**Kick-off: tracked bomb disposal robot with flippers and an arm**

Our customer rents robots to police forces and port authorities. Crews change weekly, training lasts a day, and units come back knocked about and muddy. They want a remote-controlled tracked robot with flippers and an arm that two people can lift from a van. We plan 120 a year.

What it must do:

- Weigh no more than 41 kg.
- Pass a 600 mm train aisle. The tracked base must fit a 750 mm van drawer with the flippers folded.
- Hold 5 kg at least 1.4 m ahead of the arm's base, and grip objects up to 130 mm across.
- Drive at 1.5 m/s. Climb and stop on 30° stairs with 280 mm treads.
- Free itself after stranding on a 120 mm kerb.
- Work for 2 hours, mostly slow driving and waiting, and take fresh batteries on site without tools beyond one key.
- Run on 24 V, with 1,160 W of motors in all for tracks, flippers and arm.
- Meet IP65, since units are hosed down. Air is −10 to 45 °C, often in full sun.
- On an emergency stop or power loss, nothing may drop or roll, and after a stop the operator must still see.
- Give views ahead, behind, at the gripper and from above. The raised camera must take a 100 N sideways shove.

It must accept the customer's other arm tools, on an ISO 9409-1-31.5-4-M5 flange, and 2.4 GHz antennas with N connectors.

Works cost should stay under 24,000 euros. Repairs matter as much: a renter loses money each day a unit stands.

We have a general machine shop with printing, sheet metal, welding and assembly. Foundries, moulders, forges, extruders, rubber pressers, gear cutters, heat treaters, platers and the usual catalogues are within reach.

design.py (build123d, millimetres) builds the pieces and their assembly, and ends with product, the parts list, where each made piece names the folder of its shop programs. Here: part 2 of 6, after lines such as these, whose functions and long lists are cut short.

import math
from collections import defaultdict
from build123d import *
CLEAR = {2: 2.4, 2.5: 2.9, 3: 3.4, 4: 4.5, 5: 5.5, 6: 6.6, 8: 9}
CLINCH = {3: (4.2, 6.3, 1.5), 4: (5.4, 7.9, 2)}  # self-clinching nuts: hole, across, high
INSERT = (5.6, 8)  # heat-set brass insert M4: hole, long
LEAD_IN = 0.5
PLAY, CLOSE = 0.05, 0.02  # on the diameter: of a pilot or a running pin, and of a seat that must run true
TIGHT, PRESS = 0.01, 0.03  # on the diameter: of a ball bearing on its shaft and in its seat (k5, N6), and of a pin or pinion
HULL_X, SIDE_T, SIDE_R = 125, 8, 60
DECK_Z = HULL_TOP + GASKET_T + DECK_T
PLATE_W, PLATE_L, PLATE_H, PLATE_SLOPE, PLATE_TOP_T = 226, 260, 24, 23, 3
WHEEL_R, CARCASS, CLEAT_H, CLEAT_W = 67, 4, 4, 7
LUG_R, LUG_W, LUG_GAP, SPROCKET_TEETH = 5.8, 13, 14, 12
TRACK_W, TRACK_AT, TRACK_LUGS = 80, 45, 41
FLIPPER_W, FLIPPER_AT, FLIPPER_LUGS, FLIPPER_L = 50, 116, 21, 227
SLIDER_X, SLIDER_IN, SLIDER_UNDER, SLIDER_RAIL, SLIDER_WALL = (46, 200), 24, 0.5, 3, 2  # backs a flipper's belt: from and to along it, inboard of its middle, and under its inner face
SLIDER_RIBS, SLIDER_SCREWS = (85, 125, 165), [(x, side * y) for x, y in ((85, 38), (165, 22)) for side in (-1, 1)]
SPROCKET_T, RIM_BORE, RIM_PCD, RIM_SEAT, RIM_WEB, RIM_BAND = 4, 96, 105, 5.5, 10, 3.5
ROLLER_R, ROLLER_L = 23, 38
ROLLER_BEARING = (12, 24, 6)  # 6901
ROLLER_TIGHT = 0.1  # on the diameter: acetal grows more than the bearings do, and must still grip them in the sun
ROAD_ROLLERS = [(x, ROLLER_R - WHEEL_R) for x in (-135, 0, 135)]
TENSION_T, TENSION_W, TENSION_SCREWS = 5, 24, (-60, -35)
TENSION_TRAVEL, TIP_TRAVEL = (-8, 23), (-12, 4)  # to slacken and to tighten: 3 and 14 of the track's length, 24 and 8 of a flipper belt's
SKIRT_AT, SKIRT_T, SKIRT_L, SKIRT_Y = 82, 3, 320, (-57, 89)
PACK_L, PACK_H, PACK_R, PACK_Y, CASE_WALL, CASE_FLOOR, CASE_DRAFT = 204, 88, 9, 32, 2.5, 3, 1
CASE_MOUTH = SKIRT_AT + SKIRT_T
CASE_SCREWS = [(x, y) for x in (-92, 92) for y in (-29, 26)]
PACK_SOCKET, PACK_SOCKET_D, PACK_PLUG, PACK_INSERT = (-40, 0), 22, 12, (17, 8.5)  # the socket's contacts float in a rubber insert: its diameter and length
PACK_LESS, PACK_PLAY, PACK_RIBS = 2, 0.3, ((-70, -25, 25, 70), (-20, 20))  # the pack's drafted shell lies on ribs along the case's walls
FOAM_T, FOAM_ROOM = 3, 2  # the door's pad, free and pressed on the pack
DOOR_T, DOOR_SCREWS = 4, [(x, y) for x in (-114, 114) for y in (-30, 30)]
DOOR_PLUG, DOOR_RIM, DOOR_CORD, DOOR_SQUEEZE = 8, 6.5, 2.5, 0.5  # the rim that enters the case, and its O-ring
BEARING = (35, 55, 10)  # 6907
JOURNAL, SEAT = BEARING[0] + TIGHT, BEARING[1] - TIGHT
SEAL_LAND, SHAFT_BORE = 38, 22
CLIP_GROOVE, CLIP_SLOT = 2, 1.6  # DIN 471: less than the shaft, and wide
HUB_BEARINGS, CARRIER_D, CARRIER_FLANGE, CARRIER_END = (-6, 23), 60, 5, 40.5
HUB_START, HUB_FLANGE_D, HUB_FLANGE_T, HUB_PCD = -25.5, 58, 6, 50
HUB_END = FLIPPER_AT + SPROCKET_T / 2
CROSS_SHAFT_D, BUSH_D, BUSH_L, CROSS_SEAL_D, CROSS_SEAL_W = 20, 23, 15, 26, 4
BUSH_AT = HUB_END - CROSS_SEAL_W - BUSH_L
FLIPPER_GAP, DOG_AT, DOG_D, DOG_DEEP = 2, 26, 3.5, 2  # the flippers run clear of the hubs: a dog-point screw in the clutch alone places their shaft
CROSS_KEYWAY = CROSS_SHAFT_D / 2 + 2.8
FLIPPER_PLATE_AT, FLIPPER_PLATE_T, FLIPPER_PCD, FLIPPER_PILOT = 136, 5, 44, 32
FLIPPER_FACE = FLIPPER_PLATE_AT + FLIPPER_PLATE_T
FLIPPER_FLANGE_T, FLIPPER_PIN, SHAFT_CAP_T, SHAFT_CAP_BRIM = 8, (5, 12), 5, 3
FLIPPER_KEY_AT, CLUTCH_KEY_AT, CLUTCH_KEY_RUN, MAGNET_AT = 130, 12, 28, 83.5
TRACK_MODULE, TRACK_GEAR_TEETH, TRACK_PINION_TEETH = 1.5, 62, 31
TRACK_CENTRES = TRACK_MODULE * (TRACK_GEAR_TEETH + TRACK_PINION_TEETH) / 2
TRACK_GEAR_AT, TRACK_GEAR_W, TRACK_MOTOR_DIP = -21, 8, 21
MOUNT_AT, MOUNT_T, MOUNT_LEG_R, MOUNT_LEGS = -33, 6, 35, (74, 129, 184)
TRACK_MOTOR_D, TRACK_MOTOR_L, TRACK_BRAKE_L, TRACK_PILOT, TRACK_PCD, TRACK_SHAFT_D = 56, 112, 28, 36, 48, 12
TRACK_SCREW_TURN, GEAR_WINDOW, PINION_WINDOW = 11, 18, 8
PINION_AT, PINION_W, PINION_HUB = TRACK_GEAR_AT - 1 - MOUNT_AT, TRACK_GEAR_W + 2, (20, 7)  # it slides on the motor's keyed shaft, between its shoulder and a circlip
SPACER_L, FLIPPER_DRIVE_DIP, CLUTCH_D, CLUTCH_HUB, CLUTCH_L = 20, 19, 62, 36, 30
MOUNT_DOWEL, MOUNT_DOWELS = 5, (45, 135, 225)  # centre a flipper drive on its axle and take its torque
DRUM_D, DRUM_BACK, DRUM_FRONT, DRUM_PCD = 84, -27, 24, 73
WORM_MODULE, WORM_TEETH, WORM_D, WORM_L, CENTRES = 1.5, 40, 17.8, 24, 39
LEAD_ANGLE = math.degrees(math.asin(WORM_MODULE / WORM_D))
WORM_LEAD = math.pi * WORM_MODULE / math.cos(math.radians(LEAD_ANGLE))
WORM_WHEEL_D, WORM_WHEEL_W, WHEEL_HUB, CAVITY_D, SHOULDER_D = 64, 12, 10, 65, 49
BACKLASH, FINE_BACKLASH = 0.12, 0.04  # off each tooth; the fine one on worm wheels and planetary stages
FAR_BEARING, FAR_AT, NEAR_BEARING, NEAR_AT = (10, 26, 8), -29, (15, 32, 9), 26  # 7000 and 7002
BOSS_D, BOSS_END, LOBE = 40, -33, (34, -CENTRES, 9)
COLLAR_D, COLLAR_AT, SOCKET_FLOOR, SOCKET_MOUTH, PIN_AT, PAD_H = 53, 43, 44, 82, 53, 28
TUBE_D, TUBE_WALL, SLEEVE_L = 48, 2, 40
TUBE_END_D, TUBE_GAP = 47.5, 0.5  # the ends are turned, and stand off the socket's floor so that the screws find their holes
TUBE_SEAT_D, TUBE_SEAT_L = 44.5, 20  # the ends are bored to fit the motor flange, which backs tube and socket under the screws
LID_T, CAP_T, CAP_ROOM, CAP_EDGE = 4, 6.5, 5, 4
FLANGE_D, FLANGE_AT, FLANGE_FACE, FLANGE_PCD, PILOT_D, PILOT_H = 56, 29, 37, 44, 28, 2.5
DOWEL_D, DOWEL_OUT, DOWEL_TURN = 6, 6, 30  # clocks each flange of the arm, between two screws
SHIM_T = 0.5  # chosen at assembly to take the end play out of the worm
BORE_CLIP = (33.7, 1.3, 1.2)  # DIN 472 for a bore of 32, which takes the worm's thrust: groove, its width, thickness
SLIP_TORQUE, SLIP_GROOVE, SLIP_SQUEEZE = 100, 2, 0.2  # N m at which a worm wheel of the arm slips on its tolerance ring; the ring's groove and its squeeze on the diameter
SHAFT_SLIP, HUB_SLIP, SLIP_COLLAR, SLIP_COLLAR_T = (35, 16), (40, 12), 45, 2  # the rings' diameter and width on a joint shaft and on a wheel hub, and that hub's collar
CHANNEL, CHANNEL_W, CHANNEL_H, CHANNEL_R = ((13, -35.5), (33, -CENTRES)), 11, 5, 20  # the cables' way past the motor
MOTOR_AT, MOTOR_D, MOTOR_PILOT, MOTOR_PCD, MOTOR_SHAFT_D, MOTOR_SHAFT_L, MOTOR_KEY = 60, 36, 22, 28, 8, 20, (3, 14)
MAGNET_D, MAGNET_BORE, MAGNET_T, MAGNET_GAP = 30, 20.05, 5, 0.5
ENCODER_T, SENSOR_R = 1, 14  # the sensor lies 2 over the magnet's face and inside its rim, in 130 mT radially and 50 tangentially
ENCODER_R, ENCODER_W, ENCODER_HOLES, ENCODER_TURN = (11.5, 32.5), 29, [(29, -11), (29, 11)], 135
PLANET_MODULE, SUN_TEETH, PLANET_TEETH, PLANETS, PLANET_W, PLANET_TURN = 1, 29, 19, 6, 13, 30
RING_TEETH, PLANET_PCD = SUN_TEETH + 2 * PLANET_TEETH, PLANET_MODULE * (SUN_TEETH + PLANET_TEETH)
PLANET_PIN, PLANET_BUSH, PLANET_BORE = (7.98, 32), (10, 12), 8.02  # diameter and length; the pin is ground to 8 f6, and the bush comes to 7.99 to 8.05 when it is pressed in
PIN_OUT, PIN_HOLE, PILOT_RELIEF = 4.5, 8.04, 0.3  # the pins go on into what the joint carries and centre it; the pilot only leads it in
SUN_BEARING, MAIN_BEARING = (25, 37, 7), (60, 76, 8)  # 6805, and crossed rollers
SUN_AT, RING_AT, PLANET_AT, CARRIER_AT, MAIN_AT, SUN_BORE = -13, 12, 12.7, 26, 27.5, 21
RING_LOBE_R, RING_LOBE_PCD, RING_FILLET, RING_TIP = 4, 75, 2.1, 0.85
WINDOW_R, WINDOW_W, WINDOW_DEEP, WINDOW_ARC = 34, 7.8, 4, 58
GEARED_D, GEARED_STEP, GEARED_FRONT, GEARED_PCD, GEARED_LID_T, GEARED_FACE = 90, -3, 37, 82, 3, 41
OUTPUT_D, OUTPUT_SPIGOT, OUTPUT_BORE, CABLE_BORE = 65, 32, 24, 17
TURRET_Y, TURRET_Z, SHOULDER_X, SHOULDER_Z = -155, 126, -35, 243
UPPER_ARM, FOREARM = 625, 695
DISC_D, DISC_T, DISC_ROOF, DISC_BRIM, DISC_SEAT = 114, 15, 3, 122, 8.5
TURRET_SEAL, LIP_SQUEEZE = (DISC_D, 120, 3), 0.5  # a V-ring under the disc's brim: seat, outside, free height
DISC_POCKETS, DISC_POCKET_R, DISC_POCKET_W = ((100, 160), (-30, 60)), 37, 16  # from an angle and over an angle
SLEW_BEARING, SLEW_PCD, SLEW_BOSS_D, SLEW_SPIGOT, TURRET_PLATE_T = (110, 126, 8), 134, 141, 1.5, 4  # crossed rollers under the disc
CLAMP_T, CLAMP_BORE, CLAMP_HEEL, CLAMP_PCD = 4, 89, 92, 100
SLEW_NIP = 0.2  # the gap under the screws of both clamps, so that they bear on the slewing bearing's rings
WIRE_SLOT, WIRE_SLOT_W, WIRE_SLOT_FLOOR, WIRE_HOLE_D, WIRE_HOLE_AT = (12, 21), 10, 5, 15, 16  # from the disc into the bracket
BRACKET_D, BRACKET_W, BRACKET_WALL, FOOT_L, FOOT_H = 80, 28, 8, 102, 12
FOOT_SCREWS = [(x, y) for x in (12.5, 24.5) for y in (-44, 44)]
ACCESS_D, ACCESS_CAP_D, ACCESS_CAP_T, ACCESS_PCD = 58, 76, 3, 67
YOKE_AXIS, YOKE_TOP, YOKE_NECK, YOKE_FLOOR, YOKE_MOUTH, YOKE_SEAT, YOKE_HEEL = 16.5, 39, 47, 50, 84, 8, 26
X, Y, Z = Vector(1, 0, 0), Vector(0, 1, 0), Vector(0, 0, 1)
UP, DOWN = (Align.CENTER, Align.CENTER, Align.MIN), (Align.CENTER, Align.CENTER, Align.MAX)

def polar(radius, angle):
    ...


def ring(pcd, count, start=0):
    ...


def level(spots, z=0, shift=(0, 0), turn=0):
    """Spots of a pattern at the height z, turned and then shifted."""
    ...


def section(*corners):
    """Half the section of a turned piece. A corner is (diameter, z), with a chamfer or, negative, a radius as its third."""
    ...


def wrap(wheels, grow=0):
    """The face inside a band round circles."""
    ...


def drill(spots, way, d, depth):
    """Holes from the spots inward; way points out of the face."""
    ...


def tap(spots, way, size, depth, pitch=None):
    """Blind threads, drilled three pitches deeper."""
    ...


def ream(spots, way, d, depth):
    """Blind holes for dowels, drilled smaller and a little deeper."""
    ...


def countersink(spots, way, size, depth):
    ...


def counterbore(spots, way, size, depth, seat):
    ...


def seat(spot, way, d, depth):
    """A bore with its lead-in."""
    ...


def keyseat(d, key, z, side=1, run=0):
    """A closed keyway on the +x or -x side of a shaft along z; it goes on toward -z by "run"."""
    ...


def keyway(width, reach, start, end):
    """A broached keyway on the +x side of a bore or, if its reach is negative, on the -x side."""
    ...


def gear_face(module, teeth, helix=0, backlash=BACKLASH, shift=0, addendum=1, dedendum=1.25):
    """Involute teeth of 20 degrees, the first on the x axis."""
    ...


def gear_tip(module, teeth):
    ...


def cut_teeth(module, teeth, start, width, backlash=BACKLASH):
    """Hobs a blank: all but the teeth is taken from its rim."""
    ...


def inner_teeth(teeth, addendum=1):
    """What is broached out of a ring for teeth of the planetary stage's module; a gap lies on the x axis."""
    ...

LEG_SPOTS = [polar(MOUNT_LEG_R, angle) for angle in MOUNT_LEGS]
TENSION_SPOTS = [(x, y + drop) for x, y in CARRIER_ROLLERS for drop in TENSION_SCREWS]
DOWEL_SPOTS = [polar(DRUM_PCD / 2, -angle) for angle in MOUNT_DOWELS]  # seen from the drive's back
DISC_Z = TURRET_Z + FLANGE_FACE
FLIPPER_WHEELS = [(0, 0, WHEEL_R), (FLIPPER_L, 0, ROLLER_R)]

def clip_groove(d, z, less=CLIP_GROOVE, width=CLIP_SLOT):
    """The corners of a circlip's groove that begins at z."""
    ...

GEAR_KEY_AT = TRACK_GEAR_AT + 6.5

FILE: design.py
def make_track_hub():
    """The hollow hub that carries both sprocket plates; the flipper shaft passes through it, and its bush runs in grease between two seals."""
    d, first, last, waist = JOURNAL, TRACK_AT + SPROCKET_T / 2, FLIPPER_AT - SPROCKET_T / 2, 31
    land = HUB_BEARINGS[1] + BEARING[2]
    with BuildPart() as hub:
        revolve(section((CROSS_SEAL_D, HUB_START, LEAD_IN), (d, HUB_START, LEAD_IN), *clip_groove(d, TRACK_GEAR_AT - CLIP_SLOT), *clip_groove(d, HUB_BEARINGS[0] - CLIP_SLOT), (d, land), (SEAL_LAND, land, LEAD_IN), (SEAL_LAND, first),
                        (HUB_FLANGE_D, first), (HUB_FLANGE_D, first + HUB_FLANGE_T), (waist, first + HUB_FLANGE_T), (waist, last - HUB_FLANGE_T), (HUB_FLANGE_D, last - HUB_FLANGE_T), (HUB_FLANGE_D, last),
                        (SEAL_LAND, last), (SEAL_LAND, HUB_END, LEAD_IN), (CROSS_SEAL_D, HUB_END, LEAD_IN), (CROSS_SEAL_D, BUSH_AT + BUSH_L), (BUSH_D, BUSH_AT + BUSH_L, LEAD_IN), (BUSH_D, BUSH_AT), (BUSH_D - 1, BUSH_AT),
                        (BUSH_D - 1, last - 20), (25, last - 21), (25, HUB_START + CROSS_SEAL_W), (CROSS_SEAL_D, HUB_START + CROSS_SEAL_W)), Axis.Z)
        keyseat(d, "Gear key", GEAR_KEY_AT)
        drill(level(ring(HUB_PCD, 6), first), -Z, 4, HUB_FLANGE_T)
        drill(level(ring(HUB_PCD, 6), last), Z, 4, HUB_FLANGE_T)
    return hub.part


def track_gear_blank():
    d, boss = gear_tip(TRACK_MODULE, TRACK_GEAR_TEETH), HUB_BEARINGS[0] - CLIP_SLOT - TRACK_GEAR_AT
    return section((BEARING[0] + PLAY, 0, LEAD_IN), (d, 0), (d, TRACK_GEAR_W), (46, TRACK_GEAR_W), (46, boss), (BEARING[0] + PLAY, boss, LEAD_IN))


def make_track_gear():
    with BuildPart() as gear:
        revolve(track_gear_blank(), Axis.Z)
        cut_teeth(TRACK_MODULE, TRACK_GEAR_TEETH, 0, TRACK_GEAR_W)
        keyway(5, BEARING[0] / 2 + 2.3, 0, 2 * TRACK_GEAR_W)
        drill(level(ring(64, 9, 20), TRACK_GEAR_W), Z, GEAR_WINDOW, TRACK_GEAR_W)
    return gear.part


def track_pinion_blank():
    d, bore, (hub, length) = gear_tip(TRACK_MODULE, TRACK_PINION_TEETH), TRACK_SHAFT_D + CLOSE, PINION_HUB
    return section((bore, -length, LEAD_IN), (hub, -length, LEAD_IN), (hub, 0), (d, 0), (d, PINION_W), (bore, PINION_W, 0.2))


def make_track_pinion():
    with BuildPart() as pinion:
        revolve(track_pinion_blank(), Axis.Z)
        cut_teeth(TRACK_MODULE, TRACK_PINION_TEETH, 0, PINION_W)
        keyway(4, TRACK_SHAFT_D / 2 + 1.8, -PINION_HUB[1], PINION_W)
        drill(level(ring(29, 8, 22.5)), -Z, PINION_WINDOW, PINION_W)
    return pinion.part


def make_motor_mount():
    """Holds a track motor off the side plate; x points from the motor to its axle."""
    ears = [(TRACK_CENTRES - r, y) for r, y in ENCODER_HOLES]
    height = -SIDE_T - MOUNT_AT
    with BuildPart() as mount:
        extrude(wrap([*[(x, y, 6) for x, y in ears], *[(x, y, 6) for x, y in LEG_SPOTS], (0, 0, TRACK_MOTOR_D / 2 + 1)]), MOUNT_T)
        with Locations(*LEG_SPOTS):
            Cylinder(6, height, align=UP)
        seat((0, 0, 0), -Z, TRACK_PILOT + PLAY, MOUNT_T)
        drill(level(LEG_SPOTS), -Z, CLEAR[5], height)
        countersink(level(ring(TRACK_PCD, 4, TRACK_SCREW_TURN), MOUNT_T), Z, 4, MOUNT_T)
        drill(level(ears), -Z, 2.5, MOUNT_T)
    return mount.part


def make_drive_spacer():
    with BuildPart() as spacer:
        revolve(section((CAVITY_D, 0, LEAD_IN), (DRUM_D - 3, 0, LEAD_IN), (DRUM_D - 3, SPACER_L, LEAD_IN), (CAVITY_D, SPACER_L, LEAD_IN)), Axis.Z)
        drill(level(ring(DRUM_PCD, 4)), -Z, CLEAR[4], SPACER_L)
        drill(level(DOWEL_SPOTS), -Z, MOUNT_DOWEL - PRESS, SPACER_L)
    return spacer.part


def make_roller():
    """A track's roller or a flipper's tip wheel."""
    d, root, half, end, (_, seat_d, w) = 2 * ROLLER_R, 2 * ROLLER_R - 14, LUG_GAP / 2, ROLLER_L / 2, ROLLER_BEARING
    side = [(root, half), (d, half), (d, end, 1), (seat_d - ROLLER_TIGHT, end, LEAD_IN), (seat_d - ROLLER_TIGHT, end - w), (seat_d - 2.5, end - w)]
    with BuildPart() as part:
        revolve(section(*[(corner[0], -corner[1], *corner[2:]) for corner in side[::-1]], *side), Axis.Z)
    return part.part


def roller_axle(middle, length=0):
    """Stands on z = 0 with its collar; the roller's middle lies at the height "middle", and a circlip keeps it on."""
    d, shoulder, clip = ROLLER_BEARING[0] + TIGHT, middle - ROLLER_L / 2, middle + ROLLER_L / 2
    end = length or clip + 3
    with BuildPart() as axle:
        revolve(section((0, 0), (16, 0, 0.3), (16, shoulder), (d, shoulder), *clip_groove(d, clip, 0.5, 1.1), (d, end, LEAD_IN), (0, end)), Axis.Z)
    return axle.part


def make_road_axle():
    with BuildPart() as axle:
        add(roller_axle(TRACK_AT, SKIRT_AT))
        tap([(0, 0, 0)], -Z, 5, 10)
        tap([(0, 0, SKIRT_AT)], Z, 5, 10)
    return axle.part


def make_carrier_axle():
    with BuildPart() as axle:
        add(roller_axle(TRACK_AT - TENSION_T))
        tap([(0, 0, 0)], -Z, 6, 13)
    return axle.part


def make_tip_axle():
    with BuildPart() as axle:
        add(roller_axle(FLIPPER_PLATE_AT - FLIPPER_AT))
        tap([(0, 0, 0)], -Z, 6, 13)
    return axle.part


def make_tension_plate():
    """Lifts a carrier roller, which stands at its origin, against the track. Two screws guide and clamp it in one slot."""
    low, high = TENSION_SCREWS[0] - TENSION_TRAVEL[1], TENSION_SCREWS[1] - TENSION_TRAVEL[0]
    with BuildPart() as plate:
        with BuildSketch():
            with Locations((0, low / 2)):
                SlotCenterToCenter(-low, TENSION_W, rotation=90)
            with Locations((0, (low + high) / 2)):
                SlotCenterToCenter(high - low, CLEAR[5], rotation=90, mode=Mode.SUBTRACT)
        extrude(amount=TENSION_T)
        countersink([(0, 0, 0)], -Z, 6, TENSION_T)
    return plate.part


CASE_FLARE = 2 * CASE_MOUTH * math.tan(math.radians(CASE_DRAFT))
MOUTH_MORE = 1 + CASE_FLARE * (1 - CASE_FLOOR / CASE_MOUTH)
PACK_W = CASE_MOUTH - DOOR_PLUG - FOAM_ROOM - CASE_FLOOR


def pack_outline(more):
    """The battery pack, seen from its door, "more" longer and higher."""
    with BuildSketch() as outline:
        RectangleRounded(PACK_L + more, PACK_H + more, PACK_R + more / 2)
    return outline.sketch


def make_track_plate():
    with BuildPart() as plate:
        with BuildSketch():
            with Locations((0, sum(SKIRT_Y) / 2)):
                RectangleRounded(SKIRT_L, SKIRT_Y[1] - SKIRT_Y[0], 22)
            with Locations((0, PACK_Y)):
                add(pack_outline(1.4 + 2 * CASE_WALL + CASE_FLARE), mode=Mode.SUBTRACT)
        extrude(amount=SKIRT_T)
        drill(level(ROAD_ROLLERS, SKIRT_T), Z, CLEAR[5], SKIRT_T)
        drill(level(TENSION_SPOTS, SKIRT_T), Z, 8, SKIRT_T)  # for the key that tensions the track
        drill(level(DOOR_SCREWS, SKIRT_T, (0, PACK_Y)), Z, CLINCH[4][0], SKIRT_T)
    return plate.part


def case_taper(more, z):
    """The pack's outline, "more" larger at z, and widening from there to the case's mouth."""
    with BuildPart() as taper:
        extrude(Plane.XY.offset(z) * pack_outline(more), CASE_MOUTH - z, taper=-CASE_DRAFT)
    return taper.part


def pack_ribs():
    """They carry the pack over its whole depth, and end short of the door's pad."""
    with BuildPart() as ribs:
        for plane, places in zip((Plane.XZ, Plane.YZ), PACK_RIBS):
            with BuildSketch(plane):
                with Locations(*[(at, CASE_FLOOR) for at in places]):
                    Trapezoid(2.4, PACK_W - 2, 89.5, align=(Align.CENTER, Align.MIN))
            extrude(amount=PACK_L, both=True)
        add(case_taper(1 + CASE_WALL, CASE_FLOOR), mode=Mode.INTERSECT)
        add(case_taper(PACK_PLAY - PACK_LESS, CASE_FLOOR), mode=Mode.SUBTRACT)
    return ribs.part


def make_battery_case():
    with BuildPart() as case:
        add(case_taper(1 + 2 * CASE_WALL, 0))
        fillet(case.edges().group_by(Axis.Z)[0], 1.5 * CASE_WALL)
        add(case_taper(1, CASE_FLOOR), mode=Mode.SUBTRACT)
        fillet(case.edges().filter_by_position(Axis.Z, CASE_FLOOR - 0.1, CASE_FLOOR + 0.1), CASE_WALL / 2)
        chamfer(case.faces().sort_by(Axis.Z)[-1].inner_wires().edges(), 1)  # leads the door's O-ring in
        add(pack_ribs())
        countersink(level(CASE_SCREWS, CASE_FLOOR), Z, 4, CASE_FLOOR)
        drill(level([PACK_SOCKET], CASE_FLOOR), Z, PACK_SOCKET_D + 5, CASE_FLOOR)
    return case.part


def make_battery_pad():
    with BuildPart() as pad:
        with BuildSketch():
            add(pack_outline(1))
            add(pack_outline(-10), mode=Mode.SUBTRACT)
        extrude(amount=FOAM_T)
    return pad.part


DOOR_GROOVE = MOUTH_MORE - 2 * (DOOR_CORD - DOOR_SQUEEZE)


def make_battery_door():
    plug, groove = MOUTH_MORE - 0.8, 1.35 * DOOR_CORD
    with BuildPart() as door:
        with BuildSketch():
            RectangleRounded(PACK_L + 40, PACK_H + 14, 8)
        extrude(amount=DOOR_T)
        chamfer(door.edges().group_by(Axis.Z)[-1], 1.5)
        with BuildSketch():
            add(pack_outline(plug))
            add(pack_outline(plug - 2 * DOOR_RIM), mode=Mode.SUBTRACT)
        extrude(amount=-DOOR_PLUG)
        chamfer(door.faces().sort_by(Axis.Z)[0].outer_wire().edges(), LEAD_IN)
        with BuildSketch(Plane.XY.offset(-DOOR_PLUG / 2)):
            add(pack_outline(MOUTH_MORE))
            add(pack_outline(DOOR_GROOVE), mode=Mode.SUBTRACT)
        extrude(amount=groove / 2, both=True, mode=Mode.SUBTRACT)
        with BuildSketch(Plane.XY.offset(DOOR_T)):  # finger grips
            with GridLocations(84, 0, 2, 1):
                RectangleRounded(44, 30, 6)
        extrude(amount=-2.5, mode=Mode.SUBTRACT)
        countersink(level(DOOR_SCREWS, DOOR_T), Z, 4, DOOR_T)
    return door.part


CROSS_SHAFT_END = HULL_X + FLIPPER_FACE
DOG_SPOT = Vector(0, -CROSS_SHAFT_D / 2, HULL_X - SIDE_T - SPACER_L + DRUM_BACK - GEARED_FACE - DOG_AT)
FLIPPER_SCREWS, FLIPPER_PINS = ring(FLIPPER_PCD, 5, 36), ring(FLIPPER_PCD, 5)


def make_flipper_shaft():
    with BuildPart() as shaft:
        Cylinder(CROSS_SHAFT_D / 2, 2 * CROSS_SHAFT_END)
        chamfer(shaft.edges().filter_by(GeomType.CIRCLE), LEAD_IN)
        for side in (-1, 1):
            keyseat(CROSS_SHAFT_D, "Clutch key", CLUTCH_KEY_AT, side, CLUTCH_KEY_RUN)
            for end in (-1, 1):
                keyseat(CROSS_SHAFT_D, "Flipper key", end * (HULL_X + FLIPPER_KEY_AT), side)
        for end in (-1, 1):
            tap([(0, 0, end * CROSS_SHAFT_END)], Z * end, 6, 14)
        drill([DOG_SPOT], -Y, DOG_D + 0.1, DOG_DEEP)
    return shaft.part


def make_flipper_hub():
    """z is measured from the flipper plate's inner face. Five spring pins take the torque into the plate: 1.4 kN each when the clutch slips."""
    start, end, bore, pilot = HUB_END + FLIPPER_GAP - FLIPPER_PLATE_AT, FLIPPER_PLATE_T - 0.5, CROSS_SHAFT_D + PLAY, FLIPPER_PILOT - 0.2
    with BuildPart() as hub:
        revolve(section((bore, start, LEAD_IN), (34, start, LEAD_IN), (34, -FLIPPER_FLANGE_T), (FLANGE_D, -FLIPPER_FLANGE_T, LEAD_IN), (FLANGE_D, 0), (pilot, 0), (pilot, end, LEAD_IN), (bore, end)), Axis.Z)
        for side in (-1, 1):
            keyway(6, side * CROSS_KEYWAY, start, end)
        drill(level(FLIPPER_SCREWS), Z, 4, FLIPPER_FLANGE_T)
        drill(level(FLIPPER_PINS), Z, FLIPPER_PIN[0], FLIPPER_FLANGE_T)
    return hub.part


def make_flipper_plate():
    with BuildPart() as plate:
        with BuildSketch():
            add(wrap(FLIPPER_WHEELS, -3))
            add(wrap([(92, 0, 22), (150, 0, 15)]), mode=Mode.SUBTRACT)
            with PolarLocations(43, 5, 0):
                Circle(12, mode=Mode.SUBTRACT)
            with Locations((188, 0)):
                Circle(10, mode=Mode.SUBTRACT)
            with Locations((FLIPPER_L + sum(TIP_TRAVEL) / 2, 0)):  # tensions the belt
                SlotCenterToCenter(TIP_TRAVEL[1] - TIP_TRAVEL[0], CLEAR[6], mode=Mode.SUBTRACT)
            Circle(FLIPPER_PILOT / 2, mode=Mode.SUBTRACT)
        extrude(amount=FLIPPER_PLATE_T)
        drill(level(FLIPPER_SCREWS), -Z, CLEAR[4], FLIPPER_PLATE_T)
        drill(level(FLIPPER_PINS), -Z, FLIPPER_PIN[0], FLIPPER_PLATE_T)
        countersink(level(SLIDER_SCREWS, FLIPPER_PLATE_T), Z, 4, FLIPPER_PLATE_T)
    return plate.part


def make_flipper_slider():
    """Two rails behind each run of the belt, with a trough for its lugs between them; z is measured from the belt's middle."""
    (start, end), face, trough = SLIDER_X, FLIPPER_PLATE_AT - FLIPPER_AT, LUG_R + 1.2
    with BuildPart() as slider:
        with BuildSketch(Plane.XY.offset(-SLIDER_IN)) as outline:
            add(wrap(FLIPPER_WHEELS, -SLIDER_UNDER))
            with Locations(((start + end) / 2, 0)):
                Rectangle(end - start, 2 * WHEEL_R, mode=Mode.INTERSECT)
            fillet(outline.vertices(), 2)
            Circle(WHEEL_R + 2.5, mode=Mode.SUBTRACT)
            with Locations((FLIPPER_L + TIP_TRAVEL[0], 0)):
                Circle(ROLLER_R + 2, mode=Mode.SUBTRACT)
        extrude(amount=SLIDER_IN + face)
        for depth, z in ((SLIDER_UNDER + SLIDER_RAIL, LUG_GAP / 2 + SLIDER_WALL), (trough + SLIDER_WALL, SLIDER_WALL / 2)):
            for side in (-1, 1):
                with BuildSketch(Plane.XY.offset(side * z)):  # hollow from both sides, between the ribs
                    add(wrap(FLIPPER_WHEELS, -depth))
                    with Locations(*[(x, 0) for x in SLIDER_RIBS]):
                        Rectangle(SLIDER_WALL, 2 * WHEEL_R, mode=Mode.SUBTRACT)
                extrude(amount=side * SLIDER_IN, mode=Mode.SUBTRACT)
        with Locations(*SLIDER_SCREWS):
            Cylinder(5, face, align=UP)
        with BuildSketch():
            add(wrap(FLIPPER_WHEELS))
            add(wrap(FLIPPER_WHEELS, -trough), mode=Mode.SUBTRACT)
            for a, b in zip(SLIDER_RIBS, SLIDER_RIBS[1:]):  # windows that let mud out
                with Locations(((a + b) / 2, 0)):
                    Circle((b - a) / 2 - 4)
        extrude(amount=LUG_GAP / 2, both=True, mode=Mode.SUBTRACT)
        drill(level(SLIDER_SCREWS, face), Z, INSERT[0], INSERT[1] + 2)
    return slider.part


def make_shaft_cap():
    """Is screwed to the flipper, covers its pins, and holds it on the shaft's end both ways."""
    with BuildPart() as cap:
        revolve(section((0, 0), (FLANGE_D, 0), (FLANGE_D, SHAFT_CAP_BRIM, LEAD_IN), (30, SHAFT_CAP_BRIM), (26, SHAFT_CAP_T), (0, SHAFT_CAP_T)), Axis.Z)
        countersink([(0, 0, SHAFT_CAP_T)], Z, 6, SHAFT_CAP_T)
        countersink(level(FLIPPER_SCREWS, SHAFT_CAP_BRIM), Z, 4, SHAFT_CAP_BRIM)
    return cap.part


# ---------------------------------------------------------------- worm drive

WORM_AXIS = Plane((0, -CENTRES, 0), x_dir=Y, z_dir=X)
ENCODER_SPOTS = [(spot.X, spot.Y) for spot in level(ENCODER_HOLES, turn=ENCODER_TURN)]
DRUM_OUTLINE = [(0, 0, DRUM_D / 2), LOBE]
CLIP_AT = NEAR_AT + NEAR_BEARING[2] + SHIM_T + BORE_CLIP[2]
MAGNET_FACE = DRUM_BACK + MAGNET_GAP


def housing_skin(stock=0, geared=False):
    """The outside of a drive's housing, with stock on the faces that are machined."""
    boss = section((0, BOSS_END), (BOSS_D, BOSS_END, -8), (BOSS_D, COLLAR_AT - 9), (COLLAR_D, COLLAR_AT), (COLLAR_D, SOCKET_MOUTH + stock), (0, SOCKET_MOUTH + stock))
    with BuildPart() as skin:
        with Locations((0, 0, DRUM_BACK - stock)):
            Cylinder(DRUM_D / 2, DRUM_FRONT - DRUM_BACK + 2 * stock, align=UP)
        if geared:
            revolve(section((0, GEARED_STEP - 3), (DRUM_D, GEARED_STEP - 3), (GEARED_D, GEARED_STEP), (GEARED_D, GEARED_FRONT + stock), (0, GEARED_FRONT + stock)), Axis.Z)
        extrude(wrap(DRUM_OUTLINE), DRUM_BACK - stock)
        revolve(WORM_AXIS * boss, Axis(WORM_AXIS.origin, X))
        with Locations(Plane((PIN_AT, -CENTRES, 0), z_dir=Y)):
            Cylinder(6.5, 2 * PAD_H)
        with BuildSketch(Plane.XY.offset(CHANNEL_H / 2 - CHANNEL_R)):
            SlotCenterPoint((Vector(CHANNEL[0]) + CHANNEL[1]) / 2, CHANNEL[1], CHANNEL_W)
        extrude(amount=DRUM_BACK, mode=Mode.SUBTRACT)
    return skin.part


def cable_passage():
    """From the channel into the tube's socket; it is cast."""
    with BuildPart() as passage:
        with BuildSketch(Plane((CHANNEL[1][0], -CENTRES, -CHANNEL_R - 0.1), x_dir=Y, z_dir=X)):
            SlotOverall(CHANNEL_W - 1, CHANNEL_H - 0.2)
        extrude(amount=SOCKET_MOUTH - CHANNEL[1][0] - 1)
    return passage.part


def bore_for_worm():
    """What both housings have: the tube's socket, the worm's bearing seats and circlip groove, the cables' passage and the threads in the back."""
    mouth = Vector(SOCKET_MOUTH, -CENTRES, 0)
    add(cable_passage(), mode=Mode.SUBTRACT)
    seat(mouth, X, TUBE_END_D + PLAY, SOCKET_MOUTH - SOCKET_FLOOR)
    drill([mouth], X, NEAR_BEARING[1] - TIGHT, SOCKET_MOUTH - NEAR_AT + 1)
    drill([(CLIP_AT, -CENTRES, 0)], X, *BORE_CLIP[:2])
    drill([mouth], X, FAR_BEARING[1] - TIGHT, SOCKET_MOUTH - FAR_AT)
    drill([mouth], X, FAR_BEARING[1] - 5, SOCKET_MOUTH - FAR_AT + 1)
    tap(level(ring(DRUM_PCD, 4), DRUM_BACK), -Z, 4, 8)
    tap(level(ENCODER_SPOTS, DRUM_BACK), -Z, 2.5, 5)
    for side in (-1, 1):
        drill([(PIN_AT, -CENTRES + side * PAD_H, 0)], Y * side, 6.1, PAD_H - 20)


def make_worm_housing():
    with BuildPart() as housing:
        add(housing_skin())
        bore_for_worm()
        seat((0, 0, DRUM_FRONT), Z, CAVITY_D, DRUM_FRONT + WHEEL_HUB)
        seat((0, 0, -WHEEL_HUB), Z, SEAT, BEARING[2])
        drill([(0, 0, 0)], Z, SHOULDER_D, -DRUM_BACK)
        tap(level(ring(DRUM_PCD, 6), DRUM_FRONT), Z, 4, 8)
    return housing.part


def wheel_room():
    """The cast hollow of the geared housing: close round the wheel at the worm's bearings, and wider elsewhere."""
    with BuildPart() as room:
        with BuildSketch(Plane.XY.offset(SUN_AT)):
            Circle(MAIN_BEARING[1] / 2 - 2)
            with Locations((0, -CENTRES / 2)):
                Rectangle(GEARED_D, CENTRES, align=(Align.CENTER, Align.MAX), mode=Mode.SUBTRACT)
            Circle(WORM_WHEEL_D / 2 + 1)
        extrude(amount=GEARED_FRONT - SUN_AT)
        with BuildSketch(Plane.XY.offset(SUN_AT)):
            Circle(SUN_BEARING[1] / 2 + 10)
            Circle(SUN_BEARING[1] / 2 + 4, mode=Mode.SUBTRACT)
        extrude(amount=-9)
    return room.part


def ring_outline(play):
    """The ring gear's rim with its three lobes, or the pocket for it."""
    rim = (MAIN_BEARING[1] + play) / 2
    with BuildSketch() as outline:
        Circle(rim)
        with Locations(*ring(RING_LOBE_PCD, 3, 90)):
            Circle(RING_LOBE_R + play / 2)
        fillet([v for v in outline.vertices() if abs(math.hypot(v.X, v.Y) - rim) < 0.001 and abs(v.Y) > 1], RING_FILLET - play / 2)
    return outline.sketch


def make_geared_housing():
    with BuildPart() as housing:
        add(housing_skin(geared=True))
        add(wheel_room(), mode=Mode.SUBTRACT)
        bore_for_worm()
        seat((0, 0, GEARED_FRONT), Z, MAIN_BEARING[1] - TIGHT, GEARED_FRONT - RING_AT)
        extrude(Plane.XY.offset(RING_AT) * ring_outline(-TIGHT), GEARED_FRONT - RING_AT, mode=Mode.SUBTRACT)
        with BuildSketch(Plane.XY.offset(RING_AT)):  # where the worm's bore breaks through, so that no fin is left
            with BuildLine() as arc:
                CenterArc((0, 0), WINDOW_R, -90 - WINDOW_ARC / 2, WINDOW_ARC)
            SlotArc(arc.wire(), WINDOW_W)
        extrude(amount=-WINDOW_DEEP, mode=Mode.SUBTRACT)
        seat((0, 0, SUN_AT), Z, SUN_BEARING[1] - TIGHT, SUN_BEARING[2])
        drill([(0, 0, 0)], Z, SUN_BEARING[1] - 3, -DRUM_BACK)
        tap(level(ring(GEARED_PCD, 6), GEARED_FRONT), Z, 3, 8.5)
        ream(level([polar(DRUM_PCD / 2, angle) for angle in MOUNT_DOWELS], DRUM_BACK), -Z, MOUNT_DOWEL + 0.02, 6.5)
    return housing.part


def make_drive_lid():
    outer = WHEEL_HUB + BEARING[2]
    with BuildPart() as lid:
        revolve(section((SEAT, WHEEL_HUB, LEAD_IN), (CAVITY_D - PLAY, WHEEL_HUB, LEAD_IN), (CAVITY_D - PLAY, DRUM_FRONT), (DRUM_D, DRUM_FRONT), (DRUM_D, DRUM_FRONT + LID_T, LEAD_IN),
                        (48, DRUM_FRONT + LID_T, LEAD_IN), (48, DRUM_FRONT), (46, DRUM_FRONT), (46, outer + 1), (SHOULDER_D + 1, outer + 1), (SHOULDER_D + 1, outer), (SEAT, outer)), Axis.Z)
        countersink(level(ring(DRUM_PCD, 6), DRUM_FRONT + LID_T), Z, 4, LID_T)
    return lid.part


def make_drive_cap():
    """Covers the encoder and the cables' turn; its rim lies on z = 0."""
    with BuildPart() as cap:
        extrude(wrap(DRUM_OUTLINE), -CAP_T)
        fillet(cap.edges().group_by(Axis.Z)[0], CAP_EDGE)
        with BuildSketch() as room:
            add(wrap(DRUM_OUTLINE, -4))
            with Locations(*ring(DRUM_PCD + 3, 4)):
                Circle(7.5, mode=Mode.SUBTRACT)
            fillet([v for v in room.vertices() if min(math.dist((v.X, v.Y), spot) for spot in ring(DRUM_PCD + 3, 4)) < 7.6], 3.5)
        extrude(amount=-CAP_ROOM, mode=Mode.SUBTRACT)
        counterbore(level(ring(DRUM_PCD, 4), -CAP_T), -Z, 4, CAP_T, 3.5)
    return cap.part


def slip_groove(d, width):
    """The corners of a tolerance ring's groove, whose middle lies on z = 0."""
    return clip_groove(d, -width / 2, SLIP_GROOVE, width)


def make_joint_shaft():
    d, end, outer = JOURNAL, MAGNET_FACE, WHEEL_HUB + BEARING[2]
    with BuildPart() as shaft:
        revolve(section((MAGNET_D + PLAY, end), (d, end, LEAD_IN), *clip_groove(d, -outer - CLIP_SLOT), *slip_groove(d, SHAFT_SLIP[1]), (d, outer), (SEAL_LAND, outer, LEAD_IN), (SEAL_LAND, FLANGE_AT), (FLANGE_D, FLANGE_AT, LEAD_IN),
                        (FLANGE_D, FLANGE_FACE, LEAD_IN), (PILOT_D - PLAY, FLANGE_FACE), (PILOT_D - PLAY, FLANGE_FACE + PILOT_H, LEAD_IN), (SHAFT_BORE, FLANGE_FACE + PILOT_H, 1), (SHAFT_BORE, end + MAGNET_T), (MAGNET_D + PLAY, end + MAGNET_T)), Axis.Z)
        drill(level([polar(FLANGE_PCD / 2, DOWEL_TURN)], FLANGE_FACE), Z, DOWEL_D - PRESS, FLANGE_FACE - FLANGE_AT)
        drill(level(ring(FLANGE_PCD, 6), FLANGE_FACE), Z, 5, FLANGE_FACE - FLANGE_AT)
    return shaft.part


def throated_wheel(hub, web, end=WHEEL_HUB):
    """A worm wheel as it is sold, without its bore: toward both faces its teeth rise round the worm."""
    w, rim = WORM_WHEEL_W / 2, 50
    twist = 360 * w * math.sin(math.radians(LEAD_ANGLE)) / (math.pi * WORM_MODULE * WORM_TEETH)
    half = [(hub, end, 1), (hub, web / 2), (rim, web / 2), (rim + 1, w), (WORM_WHEEL_D, w, LEAD_IN)]
    with BuildPart() as wheel:
        loft([Pos(0, 0, side * w) * Rot(0, 0, side * twist) * gear_face(WORM_MODULE, WORM_TEETH, LEAD_ANGLE, FINE_BACKLASH, shift=abs(side), dedendum=1.2) for side in (-1, 0, 1)])
        Cylinder(hub / 2, 2 * end)
        revolve(section((0, end), *half, *[(corner[0], -corner[1], *corner[2:]) for corner in half[::-1]], (0, -end)), Axis.Z, mode=Mode.INTERSECT)
    return wheel.part


def bored_wheel(bore, hub, end):
    with BuildPart() as wheel:
        add(throated_wheel(hub, 8, end))
        for way in (-Z, Z):
            seat(way * end, way, bore + PLAY, end)
    return wheel.part


def make_worm_wheel():
    return bored_wheel(SHAFT_SLIP[0], 43, WHEEL_HUB)


def make_short_worm_wheel():
    return bored_wheel(HUB_SLIP[0], 47, WHEEL_HUB - SLIP_COLLAR_T)

def wheel_hub_blank():
    (d, width), bore, end = HUB_SLIP, PLANET_MODULE * (SUN_TEETH - 2), WHEEL_HUB - SLIP_COLLAR_T
    return section((bore, -WHEEL_HUB, LEAD_IN), (SLIP_COLLAR, -WHEEL_HUB, 0.3), (SLIP_COLLAR, -end), (d, -end), *slip_groove(d, width), (d, end, LEAD_IN), (bore, end, LEAD_IN))


def make_wheel_hub():
    """Sits on the sun gear's teeth of shoulder and elbow, and carries their worm wheel on its tolerance ring."""
    with BuildPart() as hub:
        revolve(wheel_hub_blank(), Axis.Z)
        extrude(inner_teeth(SUN_TEETH, 1.1), WHEEL_HUB, both=True, mode=Mode.SUBTRACT)
    return hub.part


def make_splined_worm_wheel():
    """Sits on the sun gear's teeth of a flipper drive, which has a clutch of its own."""
    with BuildPart() as wheel:
        add(throated_wheel(38, 6))
        extrude(inner_teeth(SUN_TEETH), WHEEL_HUB, both=True, mode=Mode.SUBTRACT)
    return wheel.part


WORM_TIP, WORM_ROOT, WORM_NECK = WORM_D + 2 * WORM_MODULE, WORM_D - 2.5 * WORM_MODULE, 13.5
WORM_END, WORM_BORE = MOTOR_AT - 4, MOTOR_SHAFT_D + 2 * PLAY  # the motor's shaft floats in the worm by more than the pilots can be out, and only its key drives


def worm_gap(d):
    """The width of the worm's groove at a diameter."""
    return WORM_LEAD / 2 + BACKLASH + (d - WORM_D) * math.tan(math.radians(20))


def worm_blank(grind=0, flank=20):
    """Both ends of the thread slope like its flanks, so that it doesn't run out in a fin."""
    crest = WORM_L / 2 - (WORM_TIP - WORM_NECK) / 2 * math.tan(math.radians(flank))
    far, near, half, more = FAR_AT + FAR_BEARING[2], NEAR_AT + NEAR_BEARING[2], WORM_L / 2, TIGHT + grind
    return section((0, FAR_AT), (FAR_BEARING[0] + more, FAR_AT, LEAD_IN), (FAR_BEARING[0] + more, far), (WORM_NECK, far), (WORM_NECK, -half), (WORM_TIP, -crest), (WORM_TIP, crest), (WORM_NECK, half), (WORM_NECK, NEAR_AT - 4),
                   (18, NEAR_AT - 4), (18, NEAR_AT), (NEAR_BEARING[0] + more, NEAR_AT), (NEAR_BEARING[0] + more, near + 0.5), (NEAR_BEARING[0] - 0.4, near + 1.5), (NEAR_BEARING[0] - 0.4, WORM_END, LEAD_IN), (0, WORM_END))


def make_worm():
    """Single start, right-handed; its groove crosses +x at z = 0."""
    with BuildPart() as turn:
        with BuildSketch(Plane.XZ):
            Polygon(*[(d / 2, side * worm_gap(d) / 2) for d, side in ((WORM_ROOT, -1), (WORM_TIP + 0.4, -1), (WORM_TIP + 0.4, 1), (WORM_ROOT, 1))], align=None)
        with BuildLine():
            Helix(WORM_LEAD, WORM_LEAD, WORM_D / 2)
        sweep(is_frenet=True)
    with BuildPart() as worm:
        revolve(worm_blank(), Axis.Z)
        for k in range(-3, 3):
            add(Pos(0, 0, k * WORM_LEAD) * turn.part, mode=Mode.SUBTRACT)
        drill([(0, 0, WORM_END)], Z, WORM_BORE, 21)
        keyway(MOTOR_KEY[0], MOTOR_SHAFT_D / 2 + 1.4, WORM_END - MOTOR_KEY[1] - 1, WORM_END)
    return worm.part


FLANGE_NOSE = CLIP_AT + 0.3


def make_motor_flange():
    """Plugs the tube's end and carries the motor. Its nose is a close pilot in the bore of the worm's bearing, and its shoulder lies on the socket's floor; its axes are the worm's."""
    d, nose, body, pilot, bore = TUBE_SEAT_D - PLAY, NEAR_BEARING[1] - TIGHT - CLOSE, SOCKET_FLOOR, MOTOR_PILOT + CLOSE, 19
    with BuildPart() as flange:
        revolve(section((bore, FLANGE_NOSE, LEAD_IN), (nose, FLANGE_NOSE, LEAD_IN), (nose, body), (d, body, LEAD_IN), (d, MOTOR_AT, LEAD_IN), (pilot, MOTOR_AT, LEAD_IN), (pilot, MOTOR_AT - 3), (bore, MOTOR_AT - 3)), Axis.Z)
        counterbore(level(ring(MOTOR_PCD, 4, 45), FLANGE_NOSE), -Z, 3, MOTOR_AT - FLANGE_NOSE, MOTOR_AT - FLANGE_NOSE - 6)
        with BuildSketch(Plane.XY.offset(body)):
            with Locations((0, -d / 2 - 1)):
                RectangleRounded(CHANNEL_W, 10.6, 3)
        extrude(amount=MOTOR_AT - body, mode=Mode.SUBTRACT)
        for side in (-1, 1):
            drill([(side * d / 2, 0, PIN_AT)], X * side, 6, d / 2)
    return flange.part


SOCKET_L = SOCKET_MOUTH - SOCKET_FLOOR


def arm_tube(length, sockets):
    """From the floor of one socket, at z = 0, to that of the next; "sockets" are their depths."""
    bore, pin = TUBE_D - 2 * TUBE_WALL, PIN_AT - SOCKET_FLOOR
    near, far = sockets[0] + TUBE_GAP, length - sockets[1] - TUBE_GAP
    with BuildPart() as tube:
        revolve(section((TUBE_SEAT_D, TUBE_GAP), (TUBE_END_D, TUBE_GAP, LEAD_IN), (TUBE_END_D, near), (TUBE_D, near + 1), (TUBE_D, far - 1), (TUBE_END_D, far), (TUBE_END_D, length - TUBE_GAP, LEAD_IN),
                        (TUBE_SEAT_D, length - TUBE_GAP), (TUBE_SEAT_D, length - TUBE_SEAT_L), (bore, length - TUBE_SEAT_L - 1), (bore, TUBE_SEAT_L + 1), (TUBE_SEAT_D, TUBE_SEAT_L)), Axis.Z)
        drill([(TUBE_D / 2, 0, z) for z in (pin, length - pin)], X, 6.1, TUBE_D)
    return tube.part


def make_motor_sleeve():
    with BuildPart() as sleeve:
        revolve(section((TUBE_SEAT_D, TUBE_GAP), (TUBE_END_D, TUBE_GAP, LEAD_IN), (TUBE_END_D, SLEEVE_L), (TUBE_SEAT_D, SLEEVE_L)), Axis.Z)
        drill([(TUBE_D / 2, 0, PIN_AT - SOCKET_FLOOR)], X, 6.1, TUBE_D)
    return sleeve.part


def make_encoder_board():
    """The joint's axis passes through the origin."""
    with BuildPart() as board:
        with Locations((sum(ENCODER_R) / 2, 0)):
            Box(ENCODER_R[1] - ENCODER_R[0], ENCODER_W, ENCODER_T, align=UP)
        drill(level(ENCODER_HOLES, ENCODER_T), Z, 2.7, ENCODER_T)
    return board.part


# ---------------------------------------------------------------- planetary stage

PLANET_SPOTS, OUTPUT_SCREWS = ring(PLANET_PCD, PLANETS, PLANET_TURN), ring(PLANET_PCD, PLANETS)
MAIN_TOP, SUN_TOP = MAIN_AT + MAIN_BEARING[2], CARRIER_AT + SUN_BEARING[2]


def sun_blank(grind=0):
    d, journal, foot = gear_tip(PLANET_MODULE, SUN_TEETH), SUN_BEARING[0] + TIGHT + grind, SUN_AT - SUN_BEARING[2]
    return section((SUN_BORE, foot), (journal, foot, LEAD_IN), (journal, SUN_AT), (d, SUN_AT), *clip_groove(d, -WHEEL_HUB - CLIP_SLOT, 2.4), *clip_groove(d, WHEEL_HUB, 2.4),
                   (d, CARRIER_AT), (journal, CARRIER_AT), (journal, SUN_TOP, LEAD_IN), (SUN_BORE, SUN_TOP))


def make_sun_gear():
    """Its teeth run on through the worm wheel as a spline."""
    with BuildPart() as sun:
        revolve(sun_blank(), Axis.Z)
        cut_teeth(PLANET_MODULE, SUN_TEETH, SUN_AT, CARRIER_AT - SUN_AT, FINE_BACKLASH)
    return sun.part


def planet_blank(grind=0):
    d, bore = gear_tip(PLANET_MODULE, PLANET_TEETH), PLANET_BUSH[0] - grind
    return section((bore, 0, LEAD_IN + grind / 2), (d, 0, 0.3), (d, PLANET_W, 0.3), (bore, PLANET_W, LEAD_IN + grind / 2))


def make_planet():
    with BuildPart() as planet:
        revolve(planet_blank(), Axis.Z)
        cut_teeth(PLANET_MODULE, PLANET_TEETH, 0, PLANET_W, FINE_BACKLASH)
    return planet.part


def ring_blank(spare=0):
    d, bore, relief = RING_LOBE_PCD + 2 * RING_LOBE_R + 1, PLANET_MODULE * (RING_TEETH - 2 * RING_TIP), PLANET_MODULE * (RING_TEETH + 3)
    return section((bore, RING_AT + SHIM_T - spare), (d, RING_AT + SHIM_T - spare), (d, MAIN_AT), (relief, MAIN_AT), (relief, CARRIER_AT), (bore, CARRIER_AT))


def make_ring_gear():
    """Its lobes take the joint's torque into the housing; the main bearing's outer ring lies on its rim."""
    with BuildPart() as gear:
        revolve(ring_blank(), Axis.Z)
        extrude(ring_outline(-PLAY), MAIN_AT, mode=Mode.INTERSECT)
        extrude(inner_teeth(RING_TEETH, RING_TIP), MAIN_AT, mode=Mode.SUBTRACT)
    return gear.part


def make_planet_carrier():
    d, seat_d = MAIN_BEARING[0] + TIGHT, SUN_BEARING[1] - TIGHT
    with BuildPart() as carrier:
        revolve(section((seat_d, CARRIER_AT, 0.3), (OUTPUT_D - 1, CARRIER_AT), (OUTPUT_D - 1, MAIN_AT), (d, MAIN_AT), (d, MAIN_TOP, LEAD_IN), (OUTPUT_SPIGOT, MAIN_TOP, LEAD_IN), (OUTPUT_SPIGOT, SUN_TOP), (seat_d, SUN_TOP)), Axis.Z)
        drill(level(PLANET_SPOTS, MAIN_TOP), Z, PLANET_PIN[0] - PRESS, MAIN_TOP - CARRIER_AT)
        drill(level(OUTPUT_SCREWS, MAIN_TOP), Z, 5, MAIN_TOP - CARRIER_AT)
    return carrier.part


def make_output_flange():
    """Clamps the main bearing's inner ring on the carrier, and is the seal's land."""
    spigot, pilot, top = OUTPUT_SPIGOT - PLAY, PILOT_D - PILOT_RELIEF, GEARED_FACE + PILOT_H
    with BuildPart() as flange:
        revolve(section((OUTPUT_BORE, SUN_TOP + 0.5), (spigot, SUN_TOP + 0.5, LEAD_IN), (spigot, MAIN_TOP), (OUTPUT_D, MAIN_TOP), (OUTPUT_D, GEARED_FACE, LEAD_IN), (pilot, GEARED_FACE), (pilot, top, LEAD_IN), (OUTPUT_BORE, top, LEAD_IN)), Axis.Z)
        drill(level(PLANET_SPOTS, GEARED_FACE), Z, PLANET_PIN[0] - PRESS, GEARED_FACE - MAIN_TOP)
        drill(level(OUTPUT_SCREWS, GEARED_FACE), Z, CLEAR[5], GEARED_FACE - MAIN_TOP)
    return flange.part


def make_geared_lid():
    spigot, top, seal = MAIN_BEARING[1] - PLAY, GEARED_FRONT + GEARED_LID_T, OUTPUT_D + 7
    with BuildPart() as lid:
        revolve(section((seal, MAIN_TOP), (spigot, MAIN_TOP, LEAD_IN), (spigot, GEARED_FRONT), (GEARED_D, GEARED_FRONT), (GEARED_D, top, 0.3), (seal, top, LEAD_IN)), Axis.Z)
        countersink(level(ring(GEARED_PCD, 6), top), Z, 3, GEARED_LID_T)
    return lid.part


def make_cable_tube():
    """Keeps the leads off the sun gear, and takes the joint's angle back to the encoder's magnet."""
    head, stem, top, end = OUTPUT_BORE + PRESS, MAGNET_BORE - PLAY, GEARED_FACE + PILOT_H, MAGNET_FACE
    with BuildPart() as tube:
        revolve(section((CABLE_BORE, end, LEAD_IN), (stem, end, 0.3), (stem, MAIN_TOP), (head, MAIN_TOP, LEAD_IN), (head, top), (CABLE_BORE, top, 1.5)), Axis.Z)
    return tube.part


# ---------------------------------------------------------------- arm

BRACKET_X = SHOULDER_X + GEARED_FACE
BRACKET_H = SHOULDER_Z - DISC_Z - DISC_T
BRIM_AT = DECK_Z + PLATE_H + TURRET_SEAL[2] - LIP_SQUEEZE - DISC_Z


def joint_face(spot, way):
    """The pilot's seat in a piece that is bolted to a joint shaft."""
    seat(spot, way, PILOT_D, PILOT_H + 0.3)


def turret_disc_blank():
    hub, pilot, roof = SLEW_BEARING[0] - CLOSE, PILOT_H + 0.3, DISC_T - DISC_ROOF
    return section((0, roof), (SHAFT_BORE, roof), (SHAFT_BORE, pilot), (PILOT_D, pilot), (PILOT_D, 0, LEAD_IN), (CLAMP_HEEL, 0), (CLAMP_HEEL + 2, SLEW_NIP), (hub, SLEW_NIP, LEAD_IN), (hub, SLEW_BEARING[2]),
                   (DISC_D, SLEW_BEARING[2]), (DISC_D, BRIM_AT), (DISC_BRIM, BRIM_AT), (DISC_BRIM, DISC_T, LEAD_IN), (0, DISC_T))


def make_turret_disc():
    with BuildPart() as disc:
        revolve(turret_disc_blank(), Axis.Z)
        with BuildSketch(Plane.XY.offset(WIRE_SLOT_FLOOR)):
            SlotCenterPoint((sum(WIRE_SLOT) / 2, 0), (WIRE_SLOT[1], 0), WIRE_SLOT_W)
        extrude(amount=DISC_T, mode=Mode.SUBTRACT)
        with BuildSketch():  # lightens it on both sides of the foot
            for start, span in DISC_POCKETS:
                with BuildLine(mode=Mode.PRIVATE) as arc:
                    CenterArc((0, 0), DISC_POCKET_R, start, span)
                SlotArc(arc.wire(), DISC_POCKET_W)
        extrude(amount=DISC_T - DISC_ROOF, mode=Mode.SUBTRACT)
        drill(level([polar(FLANGE_PCD / 2, 90 + DOWEL_TURN)]), -Z, DOWEL_D + 0.1, DOWEL_OUT + 0.5)
        counterbore(level(ring(FLANGE_PCD, 6, 30), DISC_T), Z, 5, DISC_T, DISC_T - DISC_SEAT)
        tap(level(FOOT_SCREWS, DISC_T), Z, 6, 9.5)
        tap(level(ring(CLAMP_PCD, 8), SLEW_NIP), -Z, 4, 9)
    return disc.part


def make_clamp_ring():
    """Bridges from the turret disc's heel to the slewing bearing's inner ring, and is drawn up between the two."""
    with BuildPart() as clamp:
        Cylinder(DISC_D / 2 + 0.5, CLAMP_T, align=DOWN)
        drill([(0, 0, 0)], Z, CLAMP_BORE, CLAMP_T)
        countersink(level(ring(CLAMP_PCD, 8), -CLAMP_T), -Z, 4, CLAMP_T)
    return clamp.part


def make_shoulder_bracket():
    """z runs along the shoulder's axis from the joint's flange; y is up."""
    foot = FOOT_H - BRACKET_H
    with BuildPart() as bracket:
        with BuildSketch() as outline:
            Circle(BRACKET_D / 2)
            Rectangle(56, BRACKET_H, align=(Align.CENTER, Align.MAX))
            with Locations((0, foot)):
                Rectangle(FOOT_L, FOOT_H, align=(Align.CENTER, Align.MAX))
            fillet([v for v in outline.vertices() if abs(abs(v.X) - 28) < 0.1], 6.5)
        extrude(amount=BRACKET_W)
        joint_face((0, 0, 0), -Z)
        seat((0, 0, BRACKET_W), Z, ACCESS_D, BRACKET_W - BRACKET_WALL)
        drill([(0, 0, 0)], -Z, SHAFT_BORE, BRACKET_WALL)
        drill(level(OUTPUT_SCREWS), -Z, CLEAR[5], BRACKET_WALL)
        drill(level(PLANET_SPOTS), -Z, PIN_HOLE, BRACKET_WALL)
        tap(level(ring(ACCESS_PCD, 3, 90), BRACKET_W), Z, 3, 6)
        drill([(0, -BRACKET_H, WIRE_HOLE_AT)], -Y, WIRE_HOLE_D, BRACKET_H - ACCESS_D / 2 + 2)  # for the cables
        drill([(y, foot, x - BRACKET_X) for x, y in FOOT_SCREWS], Y, CLEAR[6], FOOT_H)
    return bracket.part


def make_access_cap():
    with BuildPart() as cap:
        revolve(section((0, -2), (ACCESS_D - 0.2, -2, LEAD_IN), (ACCESS_D - 0.2, 0), (ACCESS_CAP_D, 0), (ACCESS_CAP_D, ACCESS_CAP_T, 0.8), (0, ACCESS_CAP_T)), Axis.Z)
        drill([(0, 0, -2)], -Z, ACCESS_D - 6, 3)
        countersink(level(ring(ACCESS_PCD, 3, 90), ACCESS_CAP_T), Z, 3, ACCESS_CAP_T)
    return cap.part


def make_upper_arm_tube():
    return arm_tube(UPPER_ARM - 2 * SOCKET_FLOOR, (SOCKET_L, SOCKET_L))


def make_forearm_tube():
    return arm_tube(FOREARM - SOCKET_FLOOR - YOKE_FLOOR, (YOKE_MOUTH - YOKE_FLOOR, SOCKET_L))
